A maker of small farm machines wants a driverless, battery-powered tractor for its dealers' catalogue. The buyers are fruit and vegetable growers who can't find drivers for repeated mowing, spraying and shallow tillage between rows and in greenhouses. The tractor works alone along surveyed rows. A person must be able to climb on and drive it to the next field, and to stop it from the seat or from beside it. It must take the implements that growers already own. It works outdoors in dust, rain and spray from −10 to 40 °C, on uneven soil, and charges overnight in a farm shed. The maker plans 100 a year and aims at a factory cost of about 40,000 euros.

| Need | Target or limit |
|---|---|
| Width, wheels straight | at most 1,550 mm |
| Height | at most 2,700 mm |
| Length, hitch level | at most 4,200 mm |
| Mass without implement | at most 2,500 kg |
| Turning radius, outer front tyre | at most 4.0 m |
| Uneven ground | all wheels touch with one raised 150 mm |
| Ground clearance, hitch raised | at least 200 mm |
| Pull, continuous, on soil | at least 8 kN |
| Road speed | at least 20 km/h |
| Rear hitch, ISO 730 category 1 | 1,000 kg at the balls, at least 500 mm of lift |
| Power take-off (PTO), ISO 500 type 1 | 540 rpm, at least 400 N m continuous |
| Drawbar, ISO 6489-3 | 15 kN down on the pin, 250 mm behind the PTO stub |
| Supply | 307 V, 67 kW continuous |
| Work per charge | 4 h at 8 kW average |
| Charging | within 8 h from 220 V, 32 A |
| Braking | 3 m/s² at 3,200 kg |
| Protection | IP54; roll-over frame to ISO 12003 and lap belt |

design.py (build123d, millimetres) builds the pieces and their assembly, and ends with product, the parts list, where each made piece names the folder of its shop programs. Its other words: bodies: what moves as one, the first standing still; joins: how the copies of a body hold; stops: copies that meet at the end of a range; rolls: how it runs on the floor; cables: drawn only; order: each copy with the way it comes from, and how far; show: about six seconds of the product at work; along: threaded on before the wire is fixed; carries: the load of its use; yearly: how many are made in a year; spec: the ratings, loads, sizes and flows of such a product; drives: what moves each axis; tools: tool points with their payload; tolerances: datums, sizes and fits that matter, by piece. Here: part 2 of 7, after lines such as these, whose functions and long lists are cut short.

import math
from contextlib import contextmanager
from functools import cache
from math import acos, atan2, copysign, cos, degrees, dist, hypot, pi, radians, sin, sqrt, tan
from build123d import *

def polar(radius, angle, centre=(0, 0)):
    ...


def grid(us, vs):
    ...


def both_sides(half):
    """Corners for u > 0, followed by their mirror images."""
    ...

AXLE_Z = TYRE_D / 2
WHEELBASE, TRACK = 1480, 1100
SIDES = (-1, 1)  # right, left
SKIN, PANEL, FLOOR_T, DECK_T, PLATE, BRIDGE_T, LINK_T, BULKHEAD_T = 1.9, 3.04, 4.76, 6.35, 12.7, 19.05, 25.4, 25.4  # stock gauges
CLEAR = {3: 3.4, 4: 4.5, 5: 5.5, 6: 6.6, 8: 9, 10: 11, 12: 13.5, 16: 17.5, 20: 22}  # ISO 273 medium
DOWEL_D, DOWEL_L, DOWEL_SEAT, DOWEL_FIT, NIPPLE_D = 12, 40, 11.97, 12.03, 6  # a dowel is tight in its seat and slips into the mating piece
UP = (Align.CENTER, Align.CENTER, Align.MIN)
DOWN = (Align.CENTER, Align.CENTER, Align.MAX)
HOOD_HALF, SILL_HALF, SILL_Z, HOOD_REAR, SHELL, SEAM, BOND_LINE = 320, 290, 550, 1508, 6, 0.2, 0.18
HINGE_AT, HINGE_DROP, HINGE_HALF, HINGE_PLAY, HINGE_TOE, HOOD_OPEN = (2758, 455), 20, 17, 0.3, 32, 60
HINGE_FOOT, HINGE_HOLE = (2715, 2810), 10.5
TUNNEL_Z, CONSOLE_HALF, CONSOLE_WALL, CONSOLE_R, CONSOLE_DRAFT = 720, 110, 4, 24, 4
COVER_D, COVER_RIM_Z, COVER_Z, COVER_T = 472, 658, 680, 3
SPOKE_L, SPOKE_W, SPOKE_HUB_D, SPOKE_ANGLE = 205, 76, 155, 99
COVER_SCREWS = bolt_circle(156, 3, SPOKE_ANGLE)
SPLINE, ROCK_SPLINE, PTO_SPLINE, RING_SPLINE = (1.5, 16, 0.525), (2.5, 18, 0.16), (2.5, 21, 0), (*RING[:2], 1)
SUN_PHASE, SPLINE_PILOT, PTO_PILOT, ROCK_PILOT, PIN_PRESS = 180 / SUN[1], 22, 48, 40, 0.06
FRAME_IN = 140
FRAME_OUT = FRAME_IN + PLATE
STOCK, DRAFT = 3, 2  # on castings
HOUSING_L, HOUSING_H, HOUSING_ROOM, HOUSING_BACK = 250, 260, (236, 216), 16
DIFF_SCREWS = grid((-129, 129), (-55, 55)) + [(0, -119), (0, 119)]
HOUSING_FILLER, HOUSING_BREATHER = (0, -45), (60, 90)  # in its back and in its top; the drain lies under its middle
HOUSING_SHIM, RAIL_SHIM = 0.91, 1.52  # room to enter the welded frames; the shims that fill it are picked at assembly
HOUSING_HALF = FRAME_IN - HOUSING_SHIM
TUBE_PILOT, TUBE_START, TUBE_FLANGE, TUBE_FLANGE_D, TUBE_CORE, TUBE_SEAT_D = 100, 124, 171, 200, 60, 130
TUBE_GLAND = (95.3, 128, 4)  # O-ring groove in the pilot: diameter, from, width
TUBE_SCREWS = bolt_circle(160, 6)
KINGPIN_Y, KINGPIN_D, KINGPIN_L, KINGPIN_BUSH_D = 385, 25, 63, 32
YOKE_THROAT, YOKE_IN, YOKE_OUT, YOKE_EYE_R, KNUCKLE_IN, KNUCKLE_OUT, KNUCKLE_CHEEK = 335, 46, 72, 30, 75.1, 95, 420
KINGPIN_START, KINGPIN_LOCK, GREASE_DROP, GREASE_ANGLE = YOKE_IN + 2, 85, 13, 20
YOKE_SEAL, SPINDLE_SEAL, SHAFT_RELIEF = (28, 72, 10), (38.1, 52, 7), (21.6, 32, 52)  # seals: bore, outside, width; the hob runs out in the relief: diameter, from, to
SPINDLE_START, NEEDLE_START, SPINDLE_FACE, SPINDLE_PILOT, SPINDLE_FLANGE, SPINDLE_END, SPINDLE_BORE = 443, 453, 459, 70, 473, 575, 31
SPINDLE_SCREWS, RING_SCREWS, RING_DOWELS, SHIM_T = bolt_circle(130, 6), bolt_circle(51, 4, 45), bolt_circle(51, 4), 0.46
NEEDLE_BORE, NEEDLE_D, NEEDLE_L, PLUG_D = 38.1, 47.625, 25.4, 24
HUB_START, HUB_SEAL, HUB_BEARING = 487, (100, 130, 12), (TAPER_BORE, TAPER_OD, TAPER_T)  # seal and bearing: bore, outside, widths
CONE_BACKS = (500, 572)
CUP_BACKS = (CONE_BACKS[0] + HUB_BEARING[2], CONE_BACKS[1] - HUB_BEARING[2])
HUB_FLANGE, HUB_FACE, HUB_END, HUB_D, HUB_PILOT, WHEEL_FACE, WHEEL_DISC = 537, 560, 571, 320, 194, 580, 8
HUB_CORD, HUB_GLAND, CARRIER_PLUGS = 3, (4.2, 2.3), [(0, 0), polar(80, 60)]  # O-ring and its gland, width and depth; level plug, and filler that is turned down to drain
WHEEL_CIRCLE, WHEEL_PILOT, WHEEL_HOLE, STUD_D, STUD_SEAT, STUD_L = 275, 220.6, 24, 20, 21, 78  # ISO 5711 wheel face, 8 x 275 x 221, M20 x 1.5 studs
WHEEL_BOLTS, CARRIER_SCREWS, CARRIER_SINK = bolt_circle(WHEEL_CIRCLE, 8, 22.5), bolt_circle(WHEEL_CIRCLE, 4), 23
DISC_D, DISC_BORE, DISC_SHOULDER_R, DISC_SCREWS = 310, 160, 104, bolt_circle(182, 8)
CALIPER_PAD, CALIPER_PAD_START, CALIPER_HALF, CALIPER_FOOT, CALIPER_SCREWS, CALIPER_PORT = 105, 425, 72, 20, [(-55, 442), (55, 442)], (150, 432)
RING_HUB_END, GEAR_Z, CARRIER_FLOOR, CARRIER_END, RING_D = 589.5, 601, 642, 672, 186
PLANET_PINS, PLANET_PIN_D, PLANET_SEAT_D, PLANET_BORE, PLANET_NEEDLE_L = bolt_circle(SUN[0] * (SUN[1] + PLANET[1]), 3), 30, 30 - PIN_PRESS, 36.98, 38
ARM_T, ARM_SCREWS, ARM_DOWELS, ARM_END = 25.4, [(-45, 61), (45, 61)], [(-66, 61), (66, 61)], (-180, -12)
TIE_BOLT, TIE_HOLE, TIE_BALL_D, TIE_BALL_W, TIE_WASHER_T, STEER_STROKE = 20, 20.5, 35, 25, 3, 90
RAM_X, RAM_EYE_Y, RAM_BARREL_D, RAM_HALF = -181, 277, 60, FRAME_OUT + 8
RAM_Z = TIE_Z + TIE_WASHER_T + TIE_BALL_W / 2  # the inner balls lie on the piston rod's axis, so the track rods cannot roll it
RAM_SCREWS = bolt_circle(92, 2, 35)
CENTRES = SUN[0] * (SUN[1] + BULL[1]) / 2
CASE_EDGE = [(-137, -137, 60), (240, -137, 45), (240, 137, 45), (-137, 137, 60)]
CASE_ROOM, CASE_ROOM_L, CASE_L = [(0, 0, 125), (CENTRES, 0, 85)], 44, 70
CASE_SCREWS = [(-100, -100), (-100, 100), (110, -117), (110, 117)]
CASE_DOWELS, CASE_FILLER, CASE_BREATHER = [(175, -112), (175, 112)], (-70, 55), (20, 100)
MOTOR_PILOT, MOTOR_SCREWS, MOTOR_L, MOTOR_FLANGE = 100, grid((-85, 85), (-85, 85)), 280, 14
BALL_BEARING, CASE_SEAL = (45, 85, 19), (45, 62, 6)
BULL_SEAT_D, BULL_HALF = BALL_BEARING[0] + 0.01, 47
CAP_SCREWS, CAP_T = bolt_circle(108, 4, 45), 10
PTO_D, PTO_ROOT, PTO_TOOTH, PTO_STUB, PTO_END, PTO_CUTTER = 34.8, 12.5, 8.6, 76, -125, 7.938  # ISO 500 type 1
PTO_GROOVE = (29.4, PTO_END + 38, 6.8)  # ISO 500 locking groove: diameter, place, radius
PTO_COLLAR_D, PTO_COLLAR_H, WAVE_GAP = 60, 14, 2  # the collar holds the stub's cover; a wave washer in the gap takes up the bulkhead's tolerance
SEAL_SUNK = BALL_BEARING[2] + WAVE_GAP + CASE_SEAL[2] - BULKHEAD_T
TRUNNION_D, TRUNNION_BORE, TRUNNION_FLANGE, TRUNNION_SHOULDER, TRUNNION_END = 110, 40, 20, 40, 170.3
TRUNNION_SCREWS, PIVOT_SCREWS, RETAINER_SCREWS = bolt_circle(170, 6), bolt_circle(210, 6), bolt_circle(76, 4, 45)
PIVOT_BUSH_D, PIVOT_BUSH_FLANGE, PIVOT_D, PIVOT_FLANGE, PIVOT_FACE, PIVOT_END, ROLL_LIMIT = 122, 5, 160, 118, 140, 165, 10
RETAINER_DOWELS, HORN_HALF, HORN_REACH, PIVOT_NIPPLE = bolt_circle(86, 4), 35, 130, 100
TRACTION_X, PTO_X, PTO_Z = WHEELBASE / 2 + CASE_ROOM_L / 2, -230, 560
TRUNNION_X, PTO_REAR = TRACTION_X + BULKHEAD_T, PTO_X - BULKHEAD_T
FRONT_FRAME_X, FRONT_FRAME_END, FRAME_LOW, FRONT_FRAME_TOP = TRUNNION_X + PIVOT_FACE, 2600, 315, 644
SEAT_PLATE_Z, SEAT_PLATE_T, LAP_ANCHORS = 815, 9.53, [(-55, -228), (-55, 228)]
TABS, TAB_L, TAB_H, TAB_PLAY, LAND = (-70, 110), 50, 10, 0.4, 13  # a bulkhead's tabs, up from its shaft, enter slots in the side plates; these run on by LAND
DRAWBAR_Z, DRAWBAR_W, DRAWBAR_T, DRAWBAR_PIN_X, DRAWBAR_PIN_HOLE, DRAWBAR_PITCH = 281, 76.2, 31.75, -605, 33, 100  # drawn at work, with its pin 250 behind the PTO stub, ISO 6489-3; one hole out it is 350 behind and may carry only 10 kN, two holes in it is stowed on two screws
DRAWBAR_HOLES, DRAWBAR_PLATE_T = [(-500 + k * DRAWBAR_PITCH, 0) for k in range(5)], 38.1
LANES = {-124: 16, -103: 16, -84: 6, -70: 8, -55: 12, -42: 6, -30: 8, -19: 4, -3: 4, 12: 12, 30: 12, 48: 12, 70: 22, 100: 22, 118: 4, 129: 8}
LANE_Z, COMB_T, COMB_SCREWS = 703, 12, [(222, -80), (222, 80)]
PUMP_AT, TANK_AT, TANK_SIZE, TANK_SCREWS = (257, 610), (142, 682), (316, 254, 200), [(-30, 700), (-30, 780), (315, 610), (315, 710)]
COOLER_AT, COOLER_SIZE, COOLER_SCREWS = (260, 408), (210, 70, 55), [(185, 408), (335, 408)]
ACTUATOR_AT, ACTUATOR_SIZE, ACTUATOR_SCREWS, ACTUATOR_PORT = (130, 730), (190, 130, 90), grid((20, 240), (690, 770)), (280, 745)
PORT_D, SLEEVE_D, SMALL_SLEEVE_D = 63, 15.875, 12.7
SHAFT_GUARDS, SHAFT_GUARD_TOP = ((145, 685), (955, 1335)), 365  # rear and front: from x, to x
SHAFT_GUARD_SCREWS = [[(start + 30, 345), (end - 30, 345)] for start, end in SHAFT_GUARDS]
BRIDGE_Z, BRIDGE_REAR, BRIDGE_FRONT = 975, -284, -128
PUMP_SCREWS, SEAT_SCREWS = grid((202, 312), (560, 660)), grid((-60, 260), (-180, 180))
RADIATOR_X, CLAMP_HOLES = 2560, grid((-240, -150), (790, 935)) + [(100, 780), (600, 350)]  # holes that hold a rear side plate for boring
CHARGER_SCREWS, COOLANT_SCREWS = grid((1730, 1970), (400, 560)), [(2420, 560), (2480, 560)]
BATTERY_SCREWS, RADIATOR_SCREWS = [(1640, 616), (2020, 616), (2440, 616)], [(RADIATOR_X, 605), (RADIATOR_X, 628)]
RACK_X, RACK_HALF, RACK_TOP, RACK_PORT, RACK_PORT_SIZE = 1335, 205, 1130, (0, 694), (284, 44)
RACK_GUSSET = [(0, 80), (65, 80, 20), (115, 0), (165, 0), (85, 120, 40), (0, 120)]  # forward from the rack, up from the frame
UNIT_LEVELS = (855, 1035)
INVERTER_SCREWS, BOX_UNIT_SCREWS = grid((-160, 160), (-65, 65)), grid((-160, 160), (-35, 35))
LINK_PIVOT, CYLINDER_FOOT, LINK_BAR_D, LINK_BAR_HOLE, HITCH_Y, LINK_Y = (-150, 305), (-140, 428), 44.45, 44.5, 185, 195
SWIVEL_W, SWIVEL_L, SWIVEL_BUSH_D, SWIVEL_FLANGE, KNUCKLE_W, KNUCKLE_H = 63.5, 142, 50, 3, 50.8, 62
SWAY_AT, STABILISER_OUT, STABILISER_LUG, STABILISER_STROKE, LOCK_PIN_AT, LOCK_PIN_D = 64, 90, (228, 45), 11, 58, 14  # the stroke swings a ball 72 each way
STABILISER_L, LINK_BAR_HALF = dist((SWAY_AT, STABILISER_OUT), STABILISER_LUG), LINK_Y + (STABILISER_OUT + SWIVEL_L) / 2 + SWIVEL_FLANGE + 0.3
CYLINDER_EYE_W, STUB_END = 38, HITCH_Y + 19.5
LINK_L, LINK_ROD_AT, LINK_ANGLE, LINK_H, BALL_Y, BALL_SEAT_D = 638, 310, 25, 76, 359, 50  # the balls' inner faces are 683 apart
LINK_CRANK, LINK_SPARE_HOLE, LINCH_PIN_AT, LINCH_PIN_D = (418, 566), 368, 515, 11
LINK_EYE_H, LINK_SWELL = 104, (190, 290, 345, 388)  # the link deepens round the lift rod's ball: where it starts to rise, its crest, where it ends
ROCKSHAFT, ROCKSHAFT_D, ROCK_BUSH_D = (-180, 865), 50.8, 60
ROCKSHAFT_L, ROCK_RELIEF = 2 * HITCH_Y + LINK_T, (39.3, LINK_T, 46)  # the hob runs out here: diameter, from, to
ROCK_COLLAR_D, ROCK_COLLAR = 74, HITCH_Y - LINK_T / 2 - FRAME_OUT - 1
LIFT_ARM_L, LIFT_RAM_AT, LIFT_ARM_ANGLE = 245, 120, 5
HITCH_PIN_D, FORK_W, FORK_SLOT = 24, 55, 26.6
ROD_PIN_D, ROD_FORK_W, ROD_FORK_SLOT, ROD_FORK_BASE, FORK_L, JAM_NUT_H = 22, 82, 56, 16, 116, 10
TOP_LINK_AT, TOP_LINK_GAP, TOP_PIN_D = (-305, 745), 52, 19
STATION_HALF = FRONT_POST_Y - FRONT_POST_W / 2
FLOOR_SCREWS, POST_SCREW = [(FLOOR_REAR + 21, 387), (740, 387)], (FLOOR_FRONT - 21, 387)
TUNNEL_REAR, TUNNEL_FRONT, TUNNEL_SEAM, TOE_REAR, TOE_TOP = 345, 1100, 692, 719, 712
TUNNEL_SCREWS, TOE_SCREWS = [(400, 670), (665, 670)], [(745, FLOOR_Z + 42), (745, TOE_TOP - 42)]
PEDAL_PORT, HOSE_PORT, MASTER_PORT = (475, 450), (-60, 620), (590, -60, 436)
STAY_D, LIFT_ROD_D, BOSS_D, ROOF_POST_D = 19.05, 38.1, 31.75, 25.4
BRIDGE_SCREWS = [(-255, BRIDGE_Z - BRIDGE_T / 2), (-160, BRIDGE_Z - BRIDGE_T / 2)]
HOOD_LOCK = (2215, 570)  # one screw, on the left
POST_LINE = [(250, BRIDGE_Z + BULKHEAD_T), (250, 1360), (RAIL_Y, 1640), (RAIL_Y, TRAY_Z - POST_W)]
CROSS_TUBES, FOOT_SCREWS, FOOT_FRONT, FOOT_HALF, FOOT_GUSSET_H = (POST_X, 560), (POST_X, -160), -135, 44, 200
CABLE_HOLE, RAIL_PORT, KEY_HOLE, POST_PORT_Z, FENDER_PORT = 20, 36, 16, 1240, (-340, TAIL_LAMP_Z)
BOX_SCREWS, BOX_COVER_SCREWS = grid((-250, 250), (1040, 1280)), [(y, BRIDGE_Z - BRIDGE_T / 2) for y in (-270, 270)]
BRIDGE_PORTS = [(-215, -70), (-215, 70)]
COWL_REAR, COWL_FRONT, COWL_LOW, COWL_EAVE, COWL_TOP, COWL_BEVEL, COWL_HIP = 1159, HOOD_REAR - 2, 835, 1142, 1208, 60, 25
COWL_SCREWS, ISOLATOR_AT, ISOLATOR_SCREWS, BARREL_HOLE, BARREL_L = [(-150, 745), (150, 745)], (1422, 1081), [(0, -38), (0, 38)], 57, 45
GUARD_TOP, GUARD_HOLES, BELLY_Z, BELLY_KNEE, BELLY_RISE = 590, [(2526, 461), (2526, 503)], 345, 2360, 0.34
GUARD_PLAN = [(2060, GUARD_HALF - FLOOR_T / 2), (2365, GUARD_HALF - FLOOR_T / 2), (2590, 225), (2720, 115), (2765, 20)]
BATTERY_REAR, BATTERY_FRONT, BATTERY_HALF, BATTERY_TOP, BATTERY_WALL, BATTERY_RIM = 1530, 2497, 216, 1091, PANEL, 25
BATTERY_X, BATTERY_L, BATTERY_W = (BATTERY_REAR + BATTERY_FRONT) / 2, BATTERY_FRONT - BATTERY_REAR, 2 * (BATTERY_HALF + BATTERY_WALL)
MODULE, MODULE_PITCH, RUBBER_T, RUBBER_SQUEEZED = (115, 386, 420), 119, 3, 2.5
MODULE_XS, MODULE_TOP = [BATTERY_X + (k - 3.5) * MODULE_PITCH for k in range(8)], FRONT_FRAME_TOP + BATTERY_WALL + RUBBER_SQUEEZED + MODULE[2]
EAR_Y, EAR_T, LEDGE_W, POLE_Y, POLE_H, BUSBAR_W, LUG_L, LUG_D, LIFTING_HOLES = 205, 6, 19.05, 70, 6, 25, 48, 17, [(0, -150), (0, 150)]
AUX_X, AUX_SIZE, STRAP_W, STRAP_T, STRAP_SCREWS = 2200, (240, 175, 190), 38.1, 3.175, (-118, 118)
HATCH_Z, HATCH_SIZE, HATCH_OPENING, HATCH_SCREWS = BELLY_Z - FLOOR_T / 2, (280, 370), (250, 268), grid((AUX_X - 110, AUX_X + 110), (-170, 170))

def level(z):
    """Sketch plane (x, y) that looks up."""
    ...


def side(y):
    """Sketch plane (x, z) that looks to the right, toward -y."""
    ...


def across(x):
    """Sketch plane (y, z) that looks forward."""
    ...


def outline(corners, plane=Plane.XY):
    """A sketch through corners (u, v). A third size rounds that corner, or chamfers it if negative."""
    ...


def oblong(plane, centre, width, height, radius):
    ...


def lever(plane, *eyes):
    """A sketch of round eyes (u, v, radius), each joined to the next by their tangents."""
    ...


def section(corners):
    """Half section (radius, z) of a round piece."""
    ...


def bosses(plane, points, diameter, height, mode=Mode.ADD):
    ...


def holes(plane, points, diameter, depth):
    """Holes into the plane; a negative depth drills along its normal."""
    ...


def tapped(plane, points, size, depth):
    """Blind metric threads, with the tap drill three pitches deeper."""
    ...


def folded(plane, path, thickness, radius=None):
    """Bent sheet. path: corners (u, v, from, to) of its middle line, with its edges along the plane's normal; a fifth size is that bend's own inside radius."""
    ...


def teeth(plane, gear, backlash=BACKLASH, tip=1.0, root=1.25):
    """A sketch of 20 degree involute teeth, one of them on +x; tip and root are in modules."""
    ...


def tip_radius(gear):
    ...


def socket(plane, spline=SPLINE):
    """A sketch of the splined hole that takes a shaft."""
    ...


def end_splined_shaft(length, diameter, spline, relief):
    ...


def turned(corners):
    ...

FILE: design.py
def spindle_section():
    start, pilot, seat, (_, seal, width) = SPINDLE_START, SPINDLE_PILOT / 2 - 0.02, HUB_BEARING[0] / 2 + 0.02, SPINDLE_SEAL
    return [(SPINDLE_BORE / 2, NEEDLE_START + NEEDLE_L), (NEEDLE_D / 2, NEEDLE_START + NEEDLE_L), (NEEDLE_D / 2, start + width, -0.5), (seal / 2, start + width), (seal / 2, start, -0.5),
            (pilot, start, -1), (pilot, SPINDLE_FACE), (78, SPINDLE_FACE, -1), (78, SPINDLE_FLANGE, -1),
            (HUB_SEAL[0] / 2, SPINDLE_FLANGE, 3), (HUB_SEAL[0] / 2, CONE_BACKS[0], -1), (seat, CONE_BACKS[0], 1), (seat, SPINDLE_END, -1), (SPINDLE_BORE / 2, SPINDLE_END)]


def make_spindle():
    with BuildPart() as spindle:
        revolve(section(spindle_section()), Axis.Z)
        holes(level(SPINDLE_FLANGE), SPINDLE_SCREWS, CLEAR[12], SPINDLE_FLANGE - SPINDLE_FACE)
        tapped(level(SPINDLE_END), RING_SCREWS, 10, 25)
        holes(level(SPINDLE_END), RING_DOWELS, DOWEL_SEAT, 35)
    return spindle.part


def hub_section():
    seal, cup, end = HUB_SEAL[1] / 2, HUB_BEARING[1] / 2 - 0.035, HUB_END
    return [(56, CUP_BACKS[0]), (cup, CUP_BACKS[0]), (cup, HUB_START + HUB_SEAL[2], -0.5), (seal, HUB_START + HUB_SEAL[2]), (seal, HUB_START, -1), (DISC_BORE / 2, HUB_START, -1),
            (DISC_BORE / 2, HUB_START + PLATE), (DISC_SHOULDER_R, HUB_START + PLATE, -1), (DISC_SHOULDER_R, HUB_FLANGE, 8), (HUB_D / 2, HUB_FLANGE, -1),
            (HUB_D / 2, HUB_FACE, -1), (HUB_PILOT / 2 - 0.03, HUB_FACE), (HUB_PILOT / 2 - 0.03, end, -0.5), (cup, end, -1), (cup, CUP_BACKS[1]), (56, CUP_BACKS[1])]


def make_hub():
    with BuildPart() as hub:
        revolve(section(hub_section()), Axis.Z)
        holes(level(HUB_FACE), WHEEL_BOLTS, STUD_SEAT, HUB_FACE - HUB_FLANGE)
        holes(level(HUB_FACE), CARRIER_SCREWS, 10, HUB_FACE - HUB_FLANGE)
        tapped(level(HUB_START + PLATE), DISC_SCREWS, 10, -21)
    return hub.part


def make_wheel_brake_disc():
    with BuildPart() as disc:
        Cylinder(DISC_D / 2, PLATE, align=UP)
        holes(level(PLATE), [(0, 0)], DISC_BORE + 0.3, PLATE)
        holes(level(PLATE), DISC_SCREWS, CLEAR[10], PLATE)
    return disc.part


def carrier_section():
    gland_r, gland_z = HUB_PILOT / 2 + HUB_GLAND[0], HUB_FACE + HUB_GLAND[1]
    return [(PLUG_D / 2, CARRIER_FLOOR), (HUB_PILOT / 2, CARRIER_FLOOR, 3), (HUB_PILOT / 2, gland_z, -0.3), (gland_r, gland_z), (gland_r, HUB_FACE, -0.3),
            (HUB_D / 2, HUB_FACE, -1), (HUB_D / 2, WHEEL_FACE, -1), (WHEEL_PILOT / 2, WHEEL_FACE), (WHEEL_PILOT / 2, CARRIER_END, -6), (PLUG_D / 2, CARRIER_END)]


def make_planet_carrier():
    with BuildPart() as carrier:
        revolve(section(carrier_section()), Axis.Z)
        holes(level(WHEEL_FACE), WHEEL_BOLTS, CLEAR[STUD_D], WHEEL_FACE - HUB_FACE)
        with Locations(level(WHEEL_FACE)), Locations(*CARRIER_SCREWS):  # these screws keep the final drive shut while the wheel is off
            CounterSinkHole(CLEAR[10] / 2, CARRIER_SINK / 2, WHEEL_FACE - HUB_FACE, 90)
        holes(level(CARRIER_END), PLANET_PINS, PLANET_SEAT_D, CARRIER_END - CARRIER_FLOOR)
        holes(level(CARRIER_END), CARRIER_PLUGS[1:], PLUG_D, CARRIER_END - CARRIER_FLOOR)
        tapped(level(CARRIER_END), COVER_SCREWS, 8, 17)
    return carrier.part


def make_cover_spacer():
    with BuildPart() as spacer:
        Cylinder(BOSS_D / 2, COVER_Z - COVER_T - CARRIER_END, align=UP)
        holes(Plane.XY, [(0, 0)], CLEAR[8], -COVER_Z)
    return spacer.part


def make_cover_spider():
    """The three-spoke plate that clamps a wheel cover."""
    with BuildPart() as spider:
        with BuildSketch():
            Circle(SPOKE_HUB_D / 2)
            with PolarLocations(SPOKE_L / 2, 3, SPOKE_ANGLE):
                Rectangle(SPOKE_L, SPOKE_W)
            with PolarLocations(142, 3, SPOKE_ANGLE):
                SlotOverall(96, 11, mode=Mode.SUBTRACT)
            Circle(30, mode=Mode.SUBTRACT)
        extrude(amount=PANEL)
        holes(level(PANEL), COVER_SCREWS, CLEAR[8], PANEL)
    return spider.part


def axle_housing_room():
    with BuildPart() as room:
        extrude(oblong(across(HOUSING_L / 2 + STOCK), (0, 0), *HOUSING_ROOM, 25), HOUSING_BACK - HOUSING_L - STOCK, taper=1.5)
        fillet(room.edges().group_by(Axis.X)[0], 8)
    return room.part


@cache
def axle_housing_casting():
    mouth = across(HOUSING_L / 2 + STOCK)
    with BuildPart() as casting:
        extrude(oblong(mouth, (0, 0), 2 * (HOUSING_HALF + 2 * STOCK), HOUSING_H, 30), -HOUSING_L - STOCK, taper=1)
        fillet(casting.edges().group_by(Axis.X)[0], 12)
        add(axle_housing_room(), mode=Mode.SUBTRACT)
    return casting.part


def make_axle_housing():
    with BuildPart() as housing:
        add(axle_housing_casting())
        with Locations((-10, 0, 0)):
            Box(HOUSING_L + 20, 2 * HOUSING_HALF, 2 * HOUSING_H, mode=Mode.INTERSECT)
        holes(side(-FRAME_IN), [(0, 0)], TUBE_PILOT, 2 * FRAME_IN)
        chamfer(housing.edges().filter_by(GeomType.CIRCLE).filter_by(lambda e: e.is_closed), 1)
        holes(side(-FRAME_IN), TUBE_SCREWS, 16, 2 * FRAME_IN)
        tapped(across(HOUSING_L / 2), DIFF_SCREWS, 10, 20)
        holes(level(-HOUSING_H / 2), [(0, 0)], PLUG_D, -35)
        holes(level(HOUSING_H / 2), [HOUSING_BREATHER], PLUG_D, 35)
        holes(across(-HOUSING_L / 2), [HOUSING_FILLER], PLUG_D, -HOUSING_BACK)
    return housing.part


def make_housing_shim():
    with BuildPart() as shim:
        Cylinder(TUBE_FLANGE_D / 2 + 10, HOUSING_SHIM, align=UP)
        holes(Plane.XY, [(0, 0)], TUBE_PILOT + 2, -HOUSING_SHIM)
        holes(Plane.XY, TUBE_SCREWS, CLEAR[16], -HOUSING_SHIM)
    return shim.part


def drafted_disc(diameter, start, end):
    """A cast flange that is parted on x = 0."""
    with BuildPart() as disc:
        for way in SIDES:
            extrude(outline(both_sides([(diameter, start), (diameter, end)]), Plane.YZ), way * diameter, taper=1.5)
        bosses(level(start - 1), [(0, 0)], diameter, end - start + 2, Mode.INTERSECT)
    return disc.part


def tube_root(*neck):
    """The cast pilot and flange that rear tubes and front yokes share, with the further corners of the neck."""
    with BuildPart() as root:
        add(drafted_disc(TUBE_PILOT + 2 * STOCK, TUBE_START - STOCK - 1, TUBE_FLANGE))
        add(drafted_disc(TUBE_FLANGE_D, FRAME_OUT - STOCK - 2, TUBE_FLANGE + STOCK + 1))
        revolve(section([(0, FRAME_OUT), (63, FRAME_OUT), (63, TUBE_FLANGE), (52, TUBE_FLANGE + 10, 10), *neck]), Axis.Z)
    return root.part


def tube_root_stock():
    """What is milled off that end: the pilot with its lead-in and O-ring groove, the joint face and the seat of the screw heads."""
    edge, pilot, (gland, start, width) = TUBE_FLANGE_D / 2 + 1, TUBE_PILOT / 2 - 0.03, TUBE_GLAND
    groove = [(pilot, start + width), (gland / 2, start + width), (gland / 2, start), (pilot, start)]
    return [turned([(0, TUBE_START - 10), (edge, TUBE_START - 10), (edge, FRAME_OUT), (pilot, FRAME_OUT), *groove, (pilot, TUBE_START, -1), (0, TUBE_START)]),
            turned([(TUBE_SEAT_D / 2, TUBE_FLANGE), (edge, TUBE_FLANGE), (edge, TUBE_FLANGE + 10), (TUBE_SEAT_D / 2, TUBE_FLANGE + 10)])]


@cache
def axle_tube_casting():
    back, face, top = SPINDLE_FACE - 24, SPINDLE_FACE + STOCK + 2, CALIPER_PAD + STOCK + 2
    with BuildPart() as casting:
        add(tube_root((43, SPINDLE_FACE - 30, 10), (55, SPINDLE_FACE - 19), (0, SPINDLE_FACE - 19)))
        add(drafted_disc(160, back, face))
        for way in SIDES:
            extrude(outline([(25, back), (66, back), (76, CALIPER_PAD_START), (top, CALIPER_PAD_START), (top, face), (25, face)], Plane.YZ), way * CALIPER_HALF, taper=1.5)  # pad for the brake caliper
    return casting.part


def make_axle_tube():
    with BuildPart() as tube:
        add(axle_tube_casting())
        add(tube_root_stock(), mode=Mode.SUBTRACT)
        holes(level(TUBE_FLANGE), TUBE_SCREWS, CLEAR[16], TUBE_FLANGE - FRAME_OUT)
        holes(level(SPINDLE_FACE), [(0, 0)], DISC_D, -10)
        extrude(oblong(side(CALIPER_PAD), (0, SPINDLE_FACE), 200, 100, 5), -10, mode=Mode.SUBTRACT)
        tapped(side(CALIPER_PAD), CALIPER_SCREWS, 16, -24)
        holes(level(SPINDLE_FACE), [(0, 0)], TUBE_CORE, SPINDLE_FACE)
        holes(level(SPINDLE_FACE), [(0, 0)], SPINDLE_PILOT, SPINDLE_FACE - SPINDLE_START + 2)
        holes(level(SPINDLE_FACE), SPINDLE_SCREWS, 12, 26)
    return tube.part


def drafted_fork(half_profile, plan):
    """A fork that is parted on x = 0: its profile (y, z), drafted both ways, within its plan (x, z)."""
    with BuildPart() as fork:
        for way in SIDES:
            extrude(outline(both_sides(half_profile), Plane.YZ), way * 85, taper=DRAFT)
        extrude(plan, 150, both=True, mode=Mode.INTERSECT)
    return fork.part


@cache
def axle_yoke_casting():
    profile = [(50, YOKE_THROAT - 36, 15), (YOKE_OUT + 4, YOKE_THROAT - 10, 20), (YOKE_OUT + 4, KINGPIN_Y + 40), (YOKE_IN, KINGPIN_Y + 40), (YOKE_IN, YOKE_THROAT, 8)]
    with BuildPart() as casting:
        add(tube_root((43, YOKE_THROAT - 10), (0, YOKE_THROAT - 10)))
        add(drafted_fork(profile, lever(Plane.XZ, (0, YOKE_THROAT - 40, 54), (0, KINGPIN_Y, YOKE_EYE_R))))
    return casting.part


def kingpin_eye(way):
    """The outer face of one of a yoke's eyes; x points to its grease nipple."""
    return Plane((0, way * YOKE_OUT, KINGPIN_Y), x_dir=(cos(radians(GREASE_ANGLE)), 0, sin(radians(GREASE_ANGLE))), z_dir=(0, way, 0))


def kingpin_nipple(way):
    eye = kingpin_eye(way)
    return Plane(eye.from_local_coords((YOKE_EYE_R, 0, -GREASE_DROP)), x_dir=eye.z_dir, z_dir=eye.x_dir)


def make_axle_yoke():
    with BuildPart() as yoke:
        add(axle_yoke_casting())
        add(tube_root_stock(), mode=Mode.SUBTRACT)
        holes(level(TUBE_FLANGE), TUBE_SCREWS, CLEAR[16], TUBE_FLANGE - FRAME_OUT)
        holes(level(KINGPIN_Y), [(0, 0)], TUBE_CORE, KINGPIN_Y)
        with Locations(*[(0, way * (YOKE_OUT + 5), KINGPIN_Y) for way in SIDES]):
            Box(200, 10, 200, mode=Mode.SUBTRACT)
        holes(side(-YOKE_OUT), [(0, KINGPIN_Y)], KINGPIN_BUSH_D, 2 * YOKE_OUT)
        holes(level(TUBE_START), [(0, 0)], YOKE_SEAL[1], -YOKE_SEAL[2])
        for way in SIDES:
            holes(kingpin_nipple(way), [(0, 0)], NIPPLE_D, YOKE_EYE_R)
    return yoke.part


@cache
def knuckle_casting():
    profile = [(KNUCKLE_OUT + 5, SPINDLE_FACE + 5), (KNUCKLE_OUT + 5, KINGPIN_Y - 40), (KNUCKLE_IN - 4, KINGPIN_Y - 40), (KNUCKLE_IN - 4, SPINDLE_FACE - 25, 6)]
    return drafted_fork(profile, outline([(80, SPINDLE_FACE + 10), (80, SPINDLE_FACE - 20), (0, KINGPIN_Y - 43, 28), (-80, SPINDLE_FACE - 20), (-80, SPINDLE_FACE + 10)], Plane.XZ))


def make_knuckle():
    with BuildPart() as knuckle:
        add(knuckle_casting())
        with Locations((0, 0, SPINDLE_FACE)):
            Box(200, 2 * KNUCKLE_OUT, 200, align=DOWN, mode=Mode.INTERSECT)
        with Locations((0, 0, KNUCKLE_CHEEK)):
            Box(200, 2 * KNUCKLE_IN, 200, align=DOWN, mode=Mode.SUBTRACT)
        holes(level(SPINDLE_FACE), [(0, 0)], SPINDLE_PILOT, 30)
        holes(level(SPINDLE_FACE), SPINDLE_SCREWS, 12, 30)
        holes(side(-KNUCKLE_OUT), [(0, KINGPIN_Y)], KINGPIN_D, 2 * KNUCKLE_OUT)
        tapped(side(KNUCKLE_OUT), [(x, KINGPIN_Y + out) for x, out in ARM_SCREWS], 12, -24)
        holes(side(KNUCKLE_OUT), [(x, KINGPIN_Y + out) for x, out in ARM_DOWELS], DOWEL_SEAT, -23)
        holes(across(80), [(way * KINGPIN_LOCK, KINGPIN_Y) for way in SIDES], 6, 160)
    return knuckle.part


def kingpin_section(radius=(KINGPIN_D + PIN_PRESS) / 2):
    return [(0, 0), (radius, 0, -1), (radius, KINGPIN_L, -1), (0, KINGPIN_L)]


def make_kingpin():
    with BuildPart() as pin:
        revolve(section(kingpin_section()), Axis.Z)
        holes(across(KINGPIN_D), [(0, KINGPIN_LOCK - KINGPIN_START)], 6, 2 * KINGPIN_D)
        tapped(level(KINGPIN_L), [(0, 0)], 12, 14)  # for a puller
    return pin.part


def bush_section(shaft, seat, length, flange_d, flange):
    """A flanged bronze bush with its flange on z = 0: 0.09 tight in its seat, which closes its 0.2 of running play to 0.11."""
    bore, outside = shaft / 2 + 0.1, seat / 2 + 0.045
    return [(bore, -length, -0.5), (outside, -length, -0.5), (outside, 0), (flange_d / 2, 0), (flange_d / 2, flange, -0.5), (bore, flange, -0.5)]


def kingpin_bush_section():
    return bush_section(KINGPIN_D + PIN_PRESS, KINGPIN_BUSH_D, 24, 48, 3)


def make_kingpin_bush():
    with BuildPart() as bush:
        revolve(section(kingpin_bush_section()), Axis.Z)
        holes(Plane.YZ, [(0, -GREASE_DROP)], CLEAR[4], -KINGPIN_BUSH_D)
    return bush.part


def make_steering_arm():
    with BuildPart() as arm:
        extrude(outline([(82, 76, 12), (-84, 76, 12), (-120, 18, 40), (ARM_END[0] - 20, ARM_END[1] + 20, 16), (ARM_END[0] - 20, ARM_END[1] - 22, 16), (25, -30, 25), (82, 45, 20)]), ARM_T)
        holes(level(ARM_T), ARM_SCREWS, CLEAR[12], ARM_T)
        holes(level(ARM_T), [(0, 0)], KINGPIN_D + 2, ARM_T)
        holes(level(ARM_T), ARM_DOWELS, DOWEL_FIT, ARM_T)
        holes(level(ARM_T), [ARM_END], TIE_HOLE, ARM_T)
    return arm.part


def gear_case_room():
    with BuildPart() as room:
        extrude(lever(level(-STOCK), *CASE_ROOM), CASE_ROOM_L + STOCK, taper=DRAFT)
        fillet(room.edges().group_by(Axis.Z)[-1], 5)
    return room.part


@cache
def gear_case_casting():
    with BuildPart() as casting:
        extrude(outline(CASE_EDGE, level(-STOCK)), CASE_L + 2 * STOCK, taper=1.5)
        add(gear_case_room(), mode=Mode.SUBTRACT)
    return casting.part


def make_gear_case():
    with BuildPart() as case:
        add(gear_case_casting())
        Box(600, 600, CASE_L, align=UP, mode=Mode.INTERSECT)
        holes(Plane.XY, [(0, 0)], BALL_BEARING[1], -CASE_ROOM_L - BALL_BEARING[2])
        holes(level(CASE_L), [(0, 0)], CASE_SEAL[1], CASE_L)
        holes(level(CASE_L), [(CENTRES, 0)], MOTOR_PILOT, CASE_L)
        tapped(Plane.XY, CASE_SCREWS, 12, -24)
        tapped(level(CASE_L), [(CENTRES + x, y) for x, y in MOTOR_SCREWS], 10, 18.5)
        holes(Plane.XY, CASE_DOWELS, DOWEL_SEAT, -25)
        holes(level(CASE_L), [CASE_FILLER, CASE_BREATHER], PLUG_D, CASE_L - CASE_ROOM_L)
        holes(across(CASE_EDGE[0][0]), [(0, CASE_ROOM_L / 2)], PLUG_D, -20)
    return case.part


def seal_spigot(bore):
    """The spigot that closes a bulkhead's bearing seat; it carries the lip seal and the wave washer."""
    start, outside = BALL_BEARING[2] - BULKHEAD_T, BALL_BEARING[1] / 2 - 0.02
    return [(bore / 2, SEAL_SUNK), (CASE_SEAL[1] / 2, SEAL_SUNK), (CASE_SEAL[1] / 2, start + WAVE_GAP, -0.5), (outside, start + WAVE_GAP, -0.5), (outside, 0)]


def trunnion_section():
    return seal_spigot(TRUNNION_BORE) + [(104, 0, -1), (104, TRUNNION_FLANGE, -1), (70, TRUNNION_FLANGE, 2), (70, TRUNNION_SHOULDER, -1), (TRUNNION_D / 2, TRUNNION_SHOULDER), (TRUNNION_D / 2, TRUNNION_END, -1), (TRUNNION_BORE / 2, TRUNNION_END)]


def make_trunnion():
    with BuildPart() as trunnion:
        revolve(section(trunnion_section()), Axis.Z)
        holes(level(TRUNNION_FLANGE), TRUNNION_SCREWS, CLEAR[16], TRUNNION_FLANGE)
        tapped(level(TRUNNION_END), RETAINER_SCREWS, 12, 25)
        holes(level(TRUNNION_END), RETAINER_DOWELS, DOWEL_SEAT, 24)
    return trunnion.part


def pto_cap_section():
    return seal_spigot(48) + [(63, 0, -0.5), (63, CAP_T, -1), (PTO_COLLAR_D / 2, CAP_T), (PTO_COLLAR_D / 2, CAP_T + PTO_COLLAR_H, -1), (24, CAP_T + PTO_COLLAR_H)]


def make_pto_cap():
    with BuildPart() as cap:
        revolve(section(pto_cap_section()), Axis.Z)
        holes(level(CAP_T), CAP_SCREWS, CLEAR[8], CAP_T)
    return cap.part


def pto_shaft_section():
    """The shaft runs in both bearings of its gear case."""
    crest, seat, start, end = tip_radius(PTO_SPLINE), BULL_SEAT_D / 2, -BULKHEAD_T - CAP_T, CASE_ROOM_L / 2 + BULL_HALF
    return [(0, PTO_END), (PTO_D / 2, PTO_END, -2), (PTO_D / 2, start, 4), (seat, start, -1), (seat, 0), (crest, 0, -0.5), (crest, CASE_ROOM_L, -0.5), (seat, CASE_ROOM_L), (seat, end, -1), (0, end)]


def make_pto_shaft():
    groove_d, groove_z, groove_r = PTO_GROOVE
    with BuildPart() as shaft:
        extrude(teeth(Plane.XY, PTO_SPLINE, 0, tip=1.1), CASE_ROOM_L)
        bosses(level(PTO_END), [(0, 0)], BULL_SEAT_D + 0.5, CASE_L - PTO_END)
        revolve(section(pto_shaft_section()), Axis.Z, mode=Mode.INTERSECT)
        with Locations(level(groove_z)):
            Torus(groove_d / 2 + groove_r, groove_r, mode=Mode.SUBTRACT)
        for tooth in range(6):
            with BuildSketch(Plane.YZ.rotated((0, 0, 60 * tooth)).offset(PTO_ROOT)), Locations(*[(way * (PTO_TOOTH + PTO_CUTTER) / 2, PTO_END) for way in SIDES]):
                SlotCenterToCenter(2 * PTO_STUB, PTO_CUTTER, rotation=90)
            extrude(amount=PTO_D / 2, mode=Mode.SUBTRACT)
    return shaft.part


def pivot_housing_section():
    start = TRUNNION_SHOULDER + PIVOT_BUSH_FLANGE
    return [(PIVOT_BUSH_D / 2, start, -1), (PIVOT_D / 2, start, -2), (PIVOT_D / 2, PIVOT_FLANGE, 8), (125, PIVOT_FLANGE, -1), (125, PIVOT_FACE, -1), (PIVOT_D / 2, PIVOT_FACE), (PIVOT_D / 2, PIVOT_END, -1), (PIVOT_BUSH_D / 2, PIVOT_END, -1)]


def make_pivot_housing():
    with BuildPart() as housing:
        revolve(section(pivot_housing_section()), Axis.Z)
        holes(level(PIVOT_FACE), PIVOT_SCREWS, CLEAR[16], PIVOT_FACE - PIVOT_FLANGE)
        holes(side(-PIVOT_D / 2), [(0, PIVOT_NIPPLE)], NIPPLE_D, PIVOT_D / 2)
    return housing.part


def pivot_bush_section():
    return bush_section(TRUNNION_D, PIVOT_BUSH_D, 45, 140, PIVOT_BUSH_FLANGE)


def make_pivot_bush():
    return turned(pivot_bush_section())


def make_pivot_retainer():
    """Holds the front chassis on the trunnion; its horns meet the front frame's stops at the ends of the roll."""
    with BuildPart() as retainer:
        extrude(outline(both_sides([(HORN_HALF, -HORN_REACH, 3), (HORN_HALF, -80, 15), (72, -34, 50), (72, 34, 50), (HORN_HALF, 80, 15), (HORN_HALF, HORN_REACH, 3)])), LINK_T)
        holes(level(LINK_T), RETAINER_DOWELS, DOWEL_FIT, LINK_T)
        holes(level(LINK_T), [(0, 0)], TRUNNION_BORE, LINK_T)
        holes(level(LINK_T), RETAINER_SCREWS, CLEAR[12], LINK_T)
    return retainer.part


def make_roll_stop():
    """Welded into the corner of bulkhead and side plate; a horn lands flat on its lower edge."""
    landing = lambda y: (HORN_HALF / cos(radians(ROLL_LIMIT)) + y * tan(radians(ROLL_LIMIT)), y)
    with BuildPart() as stop:
        extrude(outline([landing(FRAME_IN), (*landing(90), 3), (150, 115, 5), (150, FRAME_IN)]), BULKHEAD_T)
    return stop.part


def tab_slots(x, z):
    """A sketch of the slots for a bulkhead that has its rear face at x and its shaft at z."""
    with BuildSketch(side(PLATE)) as slots, Locations(*[(x + BULKHEAD_T / 2, z + tab) for tab in TABS]):
        Rectangle(BULKHEAD_T + TAB_PLAY, TAB_L + TAB_PLAY)
    return slots.sketch


def make_rear_side_plate():
    edge = [(PTO_REAR - LAND, 258, 10), (-105, 258, 30), (0, FRAME_LOW, 60), (TRUNNION_X + LAND, FRAME_LOW), (TRUNNION_X + LAND, TUNNEL_SEAM), (TUNNEL_REAR - 8, TUNNEL_SEAM, 8), (310, SEAT_PLATE_Z, 8), (-105, SEAT_PLATE_Z, 8),
            (BRIDGE_FRONT - 8, BRIDGE_Z - BRIDGE_T), (PTO_REAR - LAND, BRIDGE_Z - BRIDGE_T)]
    with BuildPart() as plate:
        extrude(outline(edge, side(PLATE)), PLATE)
        for points, diameter in (([(0, AXLE_Z)], TUBE_PILOT + 0.4), ([(x, AXLE_Z + z) for x, z in TUBE_SCREWS], CLEAR[16]), ([LINK_PIVOT], LINK_BAR_HOLE), ([CYLINDER_FOOT], LINK_BAR_D + 0.3), ([ROCKSHAFT], ROCK_BUSH_D),
                                 (PUMP_SCREWS + COOLER_SCREWS, CLEAR[8]), (FLOOR_SCREWS + TUNNEL_SCREWS + TOE_SCREWS + TANK_SCREWS + ACTUATOR_SCREWS + SHAFT_GUARD_SCREWS[0], 8), ([HOSE_PORT, PUMP_AT], PORT_D),
                                 (CLAMP_HOLES, CLEAR[5]), ([PEDAL_PORT, ACTUATOR_PORT], CABLE_HOLE)):
            holes(side(0), points, diameter, PLATE)
        for place in ((TRACTION_X, AXLE_Z), (PTO_REAR, PTO_Z)):
            extrude(tab_slots(*place), PLATE, mode=Mode.SUBTRACT)
    return plate.part


def belly_height(x):
    return BELLY_Z + max(0, x - BELLY_KNEE) * BELLY_RISE

def make_front_side_plate():
    lift = FLOOR_T / 2
    knee = BELLY_KNEE - lift * tan(atan2(BELLY_RISE, 1) / 2)
    edge = [(FRONT_FRAME_X - LAND, FRAME_LOW), (1700, FRAME_LOW, 100), (2020, BELLY_Z + lift, 100), (knee, BELLY_Z + lift, 10), (FRONT_FRAME_END, BELLY_Z + lift + (FRONT_FRAME_END - knee) * BELLY_RISE),
            (FRONT_FRAME_END, FRONT_FRAME_TOP, 8), (FRONT_FRAME_X - LAND, FRONT_FRAME_TOP, 20)]
    ram = (WHEELBASE + RAM_X, RAM_Z)
    with BuildPart() as plate:
        extrude(outline(edge, side(PLATE)), PLATE)
        for points, diameter in (([(WHEELBASE, AXLE_Z)], TUBE_PILOT + 0.4), ([(WHEELBASE + x, AXLE_Z + z) for x, z in TUBE_SCREWS], CLEAR[16]), ([ram], RAM_BARREL_D + 0.5), ([(ram[0] + x, ram[1] + z) for x, z in RAM_SCREWS] + BATTERY_SCREWS, 12),
                                 (CHARGER_SCREWS + COOLANT_SCREWS, CLEAR[8]), (RADIATOR_SCREWS + SHAFT_GUARD_SCREWS[1], 8)):
            holes(side(0), points, diameter, PLATE)
        extrude(tab_slots(FRONT_FRAME_X, AXLE_Z), PLATE, mode=Mode.SUBTRACT)
    return plate.part


def shaft_guard(number):
    """Closes a frame under its drive shaft against hands and crop."""
    y = FRAME_OUT + PANEL / 2
    with BuildPart() as guard:
        add(folded(Plane.YZ, both_sides([(y, z, *SHAFT_GUARDS[number]) for z in (SHAFT_GUARD_TOP, FRAME_LOW - 5)]), PANEL))
        holes(side(-FRAME_OUT - PANEL), SHAFT_GUARD_SCREWS[number], CLEAR[8], 2 * (FRAME_OUT + PANEL))
    return guard.part


def make_rear_shaft_guard():
    return shaft_guard(0)


def make_front_shaft_guard():
    return shaft_guard(1)


def bulkhead(low, high, bore, *patterns):
    """A cross plate between the side plates; x is up from its shaft."""
    with BuildPart() as plate:
        extrude(outline([(low, -FRAME_IN), (high, -FRAME_IN), (high, FRAME_IN), (low, FRAME_IN)]), -BULKHEAD_T)
        with Locations(*[(tab, 0) for tab in TABS]):
            Box(TAB_L, 2 * (FRAME_IN + TAB_H), BULKHEAD_T, align=DOWN)
        for points, diameter in (([(0, 0)], bore), *patterns):
            holes(Plane.XY, points, diameter, BULKHEAD_T)
    return plate.part


def make_traction_bulkhead():
    return bulkhead(-137, 236, BALL_BEARING[1], (CASE_SCREWS, CLEAR[12]), (CASE_DOWELS, DOWEL_FIT), (TRUNNION_SCREWS, 16), (COMB_SCREWS, 6))


def make_pto_bulkhead():
    return bulkhead(-145, 240, BALL_BEARING[1], (CASE_SCREWS, CLEAR[12]), (CASE_DOWELS, DOWEL_FIT), (CAP_SCREWS, 8), ([CASE_FILLER], PLUG_D))


def make_pivot_bulkhead():
    return bulkhead(FRAME_LOW - AXLE_Z, 160, PIVOT_D + 1, (PIVOT_SCREWS, 16))


def make_cable_comb():
    """Grips each lead and hose that crosses the roll pivot, clear of the bulkhead's edge and of its neighbours."""
    top = TUNNEL_Z - FLOOR_T
    with BuildPart() as comb:
        with BuildSketch(across(TRUNNION_X)):
            add(outline(both_sides([(FRAME_IN - 0.5, 660, 4), (FRAME_IN - 0.5, top)])))
            for y, diameter in LANES.items():
                with Locations((y, LANE_Z)):
                    Circle(diameter / 2, mode=Mode.SUBTRACT)
                    Rectangle(0.6 * diameter, top - LANE_Z, align=(Align.CENTER, Align.MIN), mode=Mode.SUBTRACT)
        extrude(amount=COMB_T)
        holes(across(TRUNNION_X), [(y, AXLE_Z + up) for up, y in COMB_SCREWS], CLEAR[8], -COMB_T)
    return comb.part


def make_seat_plate():
    with BuildPart() as plate:
        extrude(oblong(level(SEAT_PLATE_Z), (105, 0), 390, 400, 15), SEAT_PLATE_T)
        extrude(oblong(level(SEAT_PLATE_Z), (-25, 0), 130, 516, 15), SEAT_PLATE_T)
        holes(level(SEAT_PLATE_Z), SEAT_SCREWS, 8, -SEAT_PLATE_T)
        holes(level(SEAT_PLATE_Z), LAP_ANCHORS, CLEAR[12], -SEAT_PLATE_T)
    return plate.part


def make_bridge():
    """Carries the roll frame, the control box and the rear fenders."""
    with BuildPart() as bridge:
        with Locations(((BRIDGE_REAR + BRIDGE_FRONT) / 2, 0, BRIDGE_Z)):
            Box(BRIDGE_FRONT - BRIDGE_REAR, 2 * STATION_HALF, BRIDGE_T, align=DOWN)
        holes(level(BRIDGE_Z), grid(FOOT_SCREWS, (-POST_LINE[0][0], POST_LINE[0][0])), CLEAR[16], BRIDGE_T)
        holes(level(BRIDGE_Z), BRIDGE_PORTS, PORT_D, BRIDGE_T)
        for way in SIDES:
            extrude(oblong(level(BRIDGE_Z), (BRIDGE_REAR, way * HITCH_Y), 60, 40, 6), -BRIDGE_T, mode=Mode.SUBTRACT)  # room for the raised lift arm
            tapped(side(way * STATION_HALF), BRIDGE_SCREWS, 8, -way * 16)
        tapped(across(BRIDGE_FRONT), BOX_COVER_SCREWS, 6, 14)
    return bridge.part


def make_drawbar_plate():
    half = [(-176, FRAME_IN), (PTO_REAR, FRAME_IN), (-430, 50, 20)]
    with BuildPart() as plate:
        extrude(outline(half + [(x, -y, *r) for x, y, *r in reversed(half)], level(DRAWBAR_Z)), DRAWBAR_PLATE_T)
        holes(level(DRAWBAR_Z), DRAWBAR_HOLES[1:4], 20, -DRAWBAR_PLATE_T)
    return plate.part


def make_drawbar():
    rear, front = DRAWBAR_PIN_X - 42, DRAWBAR_HOLES[-1][0] + 32
    with BuildPart() as bar:
        with Locations(((rear + front) / 2, 0)):
            Box(front - rear, DRAWBAR_W, DRAWBAR_T)
        holes(level(DRAWBAR_T / 2), [(DRAWBAR_PIN_X, 0)], DRAWBAR_PIN_HOLE, DRAWBAR_T)  # ISO 6489-3 pin hole
        holes(level(DRAWBAR_T / 2), DRAWBAR_HOLES, CLEAR[20], DRAWBAR_T)
    return bar.part


def make_top_link_lug():
    x, z = TOP_LINK_AT
    with BuildPart() as lug:
        extrude(outline([(PTO_REAR, z - 50), (PTO_REAR, z + 45), (x - 28, z + 26, 20), (x - 28, z - 26, 20)], side(PLATE)), PLATE)
        holes(side(0), [TOP_LINK_AT], TOP_PIN_D + 0.5, PLATE)
    return lug.part


def make_pto_guard():
    """ISO 500 master shield; it reaches 80 past the stub."""
    end = PTO_X + PTO_END - 80
    with BuildPart() as guard:
        add(folded(Plane.YZ, both_sides([(92, z, end, PTO_REAR) for z in (PTO_Z - 80, PTO_Z + 90)]), FLOOR_T, DECK_T))
        fillet(guard.edges().filter_by(Axis.Y).group_by(Axis.Z)[0].group_by(Axis.X)[0], 30)
    return guard.part


def tapped_bar(diameter, length, size, depth, both=True):
    with BuildPart() as bar:
        Cylinder(diameter / 2, length, align=UP)
        tapped(level(length), [(0, 0)], size, depth)
        if both:
            tapped(Plane.XY, [(0, 0)], size, -depth)
    return bar.part


def make_link_bar():
    return tapped_bar(LINK_BAR_D, 2 * LINK_BAR_HALF, 12, 25)


def make_cylinder_stub():
    return tapped_bar(LINK_BAR_D, STUB_END - FRAME_IN, 12, 25, both=False)


def make_hitch_cheek():
    """Doubles a side plate round the link bar and the lift cylinder's stub."""
    with BuildPart() as cheek:
        extrude(lever(side(PLATE), (*LINK_PIVOT, 38), (*CYLINDER_FOOT, 35)), PLATE)
        holes(side(0), [LINK_PIVOT], LINK_BAR_HOLE, PLATE)
        holes(side(0), [CYLINDER_FOOT], LINK_BAR_D + 0.3, PLATE)
    return cheek.part


def make_swivel_block():
    with BuildPart() as swivel:
        Box(SWIVEL_W, SWIVEL_W, SWIVEL_L)
        Hole(SWIVEL_BUSH_D / 2)
        holes(across(-SWIVEL_W / 2), [(0, 0)], NIPPLE_D, -SWIVEL_W / 2)
    return swivel.part


def swivel_bush_section():
    return bush_section(LINK_BAR_D, SWIVEL_BUSH_D, 35, 60, SWIVEL_FLANGE)


def make_swivel_bush():
    return turned(swivel_bush_section())


def make_swivel_jaw():
    half, front, rear = SWIVEL_L / 2, 10 - SWIVEL_W / 2, SWAY_AT + 26
    with BuildPart() as jaw:
        extrude(outline([(front, -half), (rear, -half, 25), (rear, half, 25), (front, half)]), PLATE)
        holes(level(PLATE), [(SWAY_AT, way * STABILISER_OUT / 2) for way in SIDES], HITCH_PIN_D, PLATE)
    return jaw.part


def make_link_knuckle():
    with BuildPart() as knuckle:
        Box(KNUCKLE_W, KNUCKLE_W, KNUCKLE_H)
        Hole(HITCH_PIN_D / 2)
        holes(side(-KNUCKLE_W / 2), [(0, 0)], 6, KNUCKLE_W)
    return knuckle.part


def make_stabiliser_lug():
    with BuildPart() as lug:
        extrude(outline(both_sides([(40, LINK_T / 2 - STABILISER_LUG[1]), (20, 26, 18)])), LINK_T / 2, both=True)
        Hole(HITCH_PIN_D / 2)
    return lug.part


def make_end_washer():
    with BuildPart() as washer:
        Cylinder(31, DECK_T, align=UP)
        holes(level(DECK_T), [(0, 0)], CLEAR[12], DECK_T)
    return washer.part


def make_rockshaft():
    with BuildPart() as shaft:
        add(end_splined_shaft(ROCKSHAFT_L, ROCKSHAFT_D, ROCK_SPLINE, ROCK_RELIEF))
        tapped(level(ROCKSHAFT_L), [(0, 0)], 12, 25)
        tapped(Plane.XY, [(0, 0)], 12, -25)
    return shaft.part


def rockshaft_bush_section():
    return bush_section(ROCKSHAFT_D, ROCK_BUSH_D, 32, ROCK_COLLAR_D, ROCK_COLLAR)


def make_rockshaft_bush():
    with BuildPart() as bush:
        revolve(section(rockshaft_bush_section()), Axis.Z)
        holes(Plane.YZ, [(0, ROCK_COLLAR / 2)], NIPPLE_D, -ROCK_COLLAR_D)
    return bush.part


def lift_arm_blank():
    with BuildPart() as blank:
        extrude(lever(Plane.XY, (0, 0, 44), (LIFT_RAM_AT, 0, 35), (LIFT_ARM_L, 0, 34)), LINK_T / 2, both=True)
        for x, diameter in ((0, ROCK_PILOT), (LIFT_RAM_AT, HITCH_PIN_D), (LIFT_ARM_L, BALL_SEAT_D)):
            holes(level(LINK_T / 2), [(x, 0)], diameter, LINK_T)
    return blank.part


def make_lift_arm():
    with BuildPart() as arm:
        add(lift_arm_blank())
        extrude(socket(level(-LINK_T / 2), ROCK_SPLINE), LINK_T, mode=Mode.SUBTRACT)
    return arm.part


def linch_pin_place():
    return (LINCH_PIN_AT, (BALL_Y - LINK_Y) * (LINCH_PIN_AT - LINK_CRANK[0]) / (LINK_CRANK[1] - LINK_CRANK[0]))


def lower_link_blank():
    """x runs from the link bar to the ball, z outward."""
    half, out, front = LINK_H / 2, BALL_Y - LINK_Y, SWAY_AT + KNUCKLE_W / 2
    start, *crest, end = LINK_SWELL
    with BuildPart() as link:
        add(folded(Plane.XZ, [(x, z, -half, half) for x, z in ((front, 0), (LINK_CRANK[0], 0), (LINK_CRANK[1], out), (LINK_L + half + 2, out))], LINK_T, 2 * LINK_T))
        fillet(link.edges().filter_by(Axis.Z).group_by(Axis.X)[-1], half - 2)
        for way in SIDES:
            extrude(outline([(front, way * half), (front, way * (KNUCKLE_H / 2 - 1)), (front + 12, way * (KNUCKLE_H / 2 - 1)), (front + 80, way * half)]), LINK_T, both=True, mode=Mode.SUBTRACT)
            extrude(outline([(start, way * half), *[(x, way * LINK_EYE_H / 2, 60) for x in crest], (end, way * half)]), LINK_T / 2, both=True)
        holes(level(LINK_T / 2), [(LINK_ROD_AT, 0)], BALL_SEAT_D, LINK_T)
        holes(level(LINK_T / 2), [(LINK_SPARE_HOLE, 0)], ROD_PIN_D, LINK_T)
        holes(level(out + LINK_T / 2), [(LINK_L, 0)], BALL_SEAT_D, LINK_T)
    return link.part


def make_lower_link():
    with BuildPart() as link:
        add(lower_link_blank())
        holes(side(-LINK_H / 2), [linch_pin_place()], LINCH_PIN_D + 0.5, LINK_H)  # the implement's linch pin is parked here
    return link.part


def hitch_points():
    """Centres of the cylinder's upper pin, and of the lift rod's upper and lower pins."""
    return polar(LIFT_RAM_AT, 180 - LIFT_ARM_ANGLE, ROCKSHAFT), polar(LIFT_ARM_L, 180 - LIFT_ARM_ANGLE, ROCKSHAFT), polar(LINK_ROD_AT, 180 - LINK_ANGLE, LINK_PIVOT)


def make_lift_rod():
    return tapped_bar(LIFT_ROD_D, hypot(dist(*hitch_points()[1:]), LINK_Y - HITCH_Y) - 2 * (FORK_L + JAM_NUT_H), 20, 50)


def make_electronics_rack():
    base = FRONT_FRAME_TOP + DECK_T / 2
    path = [(COWL_REAR + DECK_T / 2, 765), (COWL_REAR + DECK_T / 2, base), (RACK_X, base), (RACK_X, RACK_TOP)]
    with BuildPart() as rack:
        add(folded(Plane.XZ, [(x, z, -half, half) for (x, z), half in zip(path, (175, 175, RACK_HALF, RACK_HALF))], DECK_T, 8))
        face = across(RACK_X + DECK_T / 2)
        holes(face, [(y, height + z) for height in UNIT_LEVELS for y, z in INVERTER_SCREWS + BOX_UNIT_SCREWS], 6, DECK_T)
        extrude(oblong(face, RACK_PORT, *RACK_PORT_SIZE, 10), COWL_REAR - RACK_X - DECK_T, mode=Mode.SUBTRACT)
        holes(across(COWL_REAR), COWL_SCREWS, 6, -DECK_T)
    return rack.part


def make_rack_gusset():
    """Props the rack on a side plate of the frame; the fuse box's leads pass under it"""
    with BuildPart() as gusset:
        extrude(outline(RACK_GUSSET, side(DECK_T)), DECK_T)
    return gusset.part


def make_belly_plate():
    path = [(GUARD_PLAN[0][0], GUARD_PLAN[0][1] - FLOOR_T / 2), (BELLY_KNEE, GUARD_PLAN[0][1] - FLOOR_T / 2), (2715, 110)]
    with BuildPart() as plate:
        add(folded(Plane.XZ, [(x, belly_height(x), -half, half) for x, half in path], FLOOR_T, DECK_T))
        extrude(oblong(level(HATCH_Z), (AUX_X, 0), *HATCH_OPENING, 10), FLOOR_T, mode=Mode.SUBTRACT)
        holes(level(HATCH_Z), HATCH_SCREWS, CLEAR[8], -FLOOR_T)
    return plate.part


def make_battery_hatch():
    with BuildPart() as hatch:
        block(level(HATCH_Z), (AUX_X, 0), *HATCH_SIZE, -FLOOR_T, 12)
        holes(level(HATCH_Z), HATCH_SCREWS, CLEAR[8], FLOOR_T)
        holes(level(HATCH_Z), [(AUX_X, y) for y in STRAP_SCREWS], CLEAR[6], FLOOR_T)
    return hatch.part


def make_hinge_lug():
    (x, z), floor = HINGE_AT, HINGE_AT[1] - HINGE_DROP
    under = lambda at: (at, belly_height(at) - FLOOR_T / 2 * hypot(1, BELLY_RISE))
    with BuildPart() as lug:
        extrude(outline([(2660, floor), under(2660), under(x - 14), (x + 16, under(x - 14)[1], 10), (x + 30, floor)], side(DECK_T)), DECK_T)
        holes(side(0), [HINGE_AT], HINGE_HOLE, DECK_T)
    return lug.part


def make_hinge_stop():
    rear, front = HINGE_FOOT
    with BuildPart() as stop:
        block(level(HINGE_AT[1] - HINGE_DROP), ((rear + front) / 2, 0), front - rear, 60, -DECK_T)
    return stop.part


@cache
def nose_guard():
    """Toward the nose its top drops under the hood's sill."""
    with BuildPart() as guard:
        add(folded(Plane.XY, [(x, y, belly_height(x) - 8, GUARD_TOP if y == GUARD_PLAN[0][1] else SILL_Z - 4) for x, y in GUARD_PLAN], FLOOR_T, DECK_T))
        (x0, y0), (x1, y1) = GUARD_PLAN[1:3]
        cheek = Plane((x0, y0, 0), x_dir=(x1 - x0, y1 - y0, 0), z_dir=(y1 - y0, x0 - x1, 0))
        holes(cheek.offset(FLOOR_T), [((x - x0) / cheek.x_dir.X, z) for x, z in GUARD_HOLES], CLEAR[8], 2 * FLOOR_T)
    return guard.part


def make_nose_guard_left():
    with BuildPart() as guard:
        add(nose_guard())
        holes(side(SILL_HALF), [HOOD_LOCK], CLEAR[8], -20)
    return guard.part


def make_nose_guard_right():
    return mirror(nose_guard(), Plane.XZ)


def make_battery_tray():
    half = BATTERY_WALL / 2
    rear, front, floor = BATTERY_REAR + half, BATTERY_FRONT - half, FRONT_FRAME_TOP + half
    with BuildPart() as tray:
        add(folded(Plane.XZ, [(x, z, -BATTERY_HALF, BATTERY_HALF) for x, z in ((rear, BATTERY_TOP), (rear, floor), (front, floor), (front, BATTERY_TOP))], BATTERY_WALL))
    return tray.part


def make_battery_side():
    with BuildPart() as wall:
        extrude(outline([(BATTERY_REAR, FRONT_FRAME_TOP, 6), (BATTERY_FRONT, FRONT_FRAME_TOP, 6), (BATTERY_FRONT, BATTERY_TOP), (BATTERY_REAR, BATTERY_TOP)], side(BATTERY_WALL)), BATTERY_WALL)
    return wall.part


def rail_strip(thickness):
    with BuildPart() as strip:
        extrude(outline([(1610, FRONT_FRAME_TOP - 48, 10), (2470, FRONT_FRAME_TOP - 48, 10), (2470, FRONT_FRAME_TOP), (1610, FRONT_FRAME_TOP)], side(thickness)), thickness)
        holes(side(0), BATTERY_SCREWS, CLEAR[12], thickness)
    return strip.part


def make_battery_rail():
    return rail_strip(DECK_T)


def make_rail_shim():
    return rail_strip(RAIL_SHIM)


def make_module_ledge():
    with BuildPart() as ledge:
        Box(8 * MODULE_PITCH, LEDGE_W, LEDGE_W)
        holes(level(LEDGE_W / 2), [(x - BATTERY_X, EAR_Y - BATTERY_HALF + LEDGE_W / 2) for x in MODULE_XS], 8, LEDGE_W)
    return ledge.part


def make_battery_mat():
    with BuildPart() as mat:
        block(Plane.XY, (0, 0), 8 * MODULE_PITCH, MODULE[1] + 4, RUBBER_T)
    return mat.part


def make_busbar():
    """76 mm2 of copper, coated between its two faces of contact."""
    with BuildPart() as bar:
        with BuildSketch():
            SlotCenterToCenter(MODULE_PITCH, BUSBAR_W)
        extrude(amount=PANEL)
        holes(level(PANEL), [(way * MODULE_PITCH / 2, 0) for way in SIDES], 10, PANEL)
    return bar.part
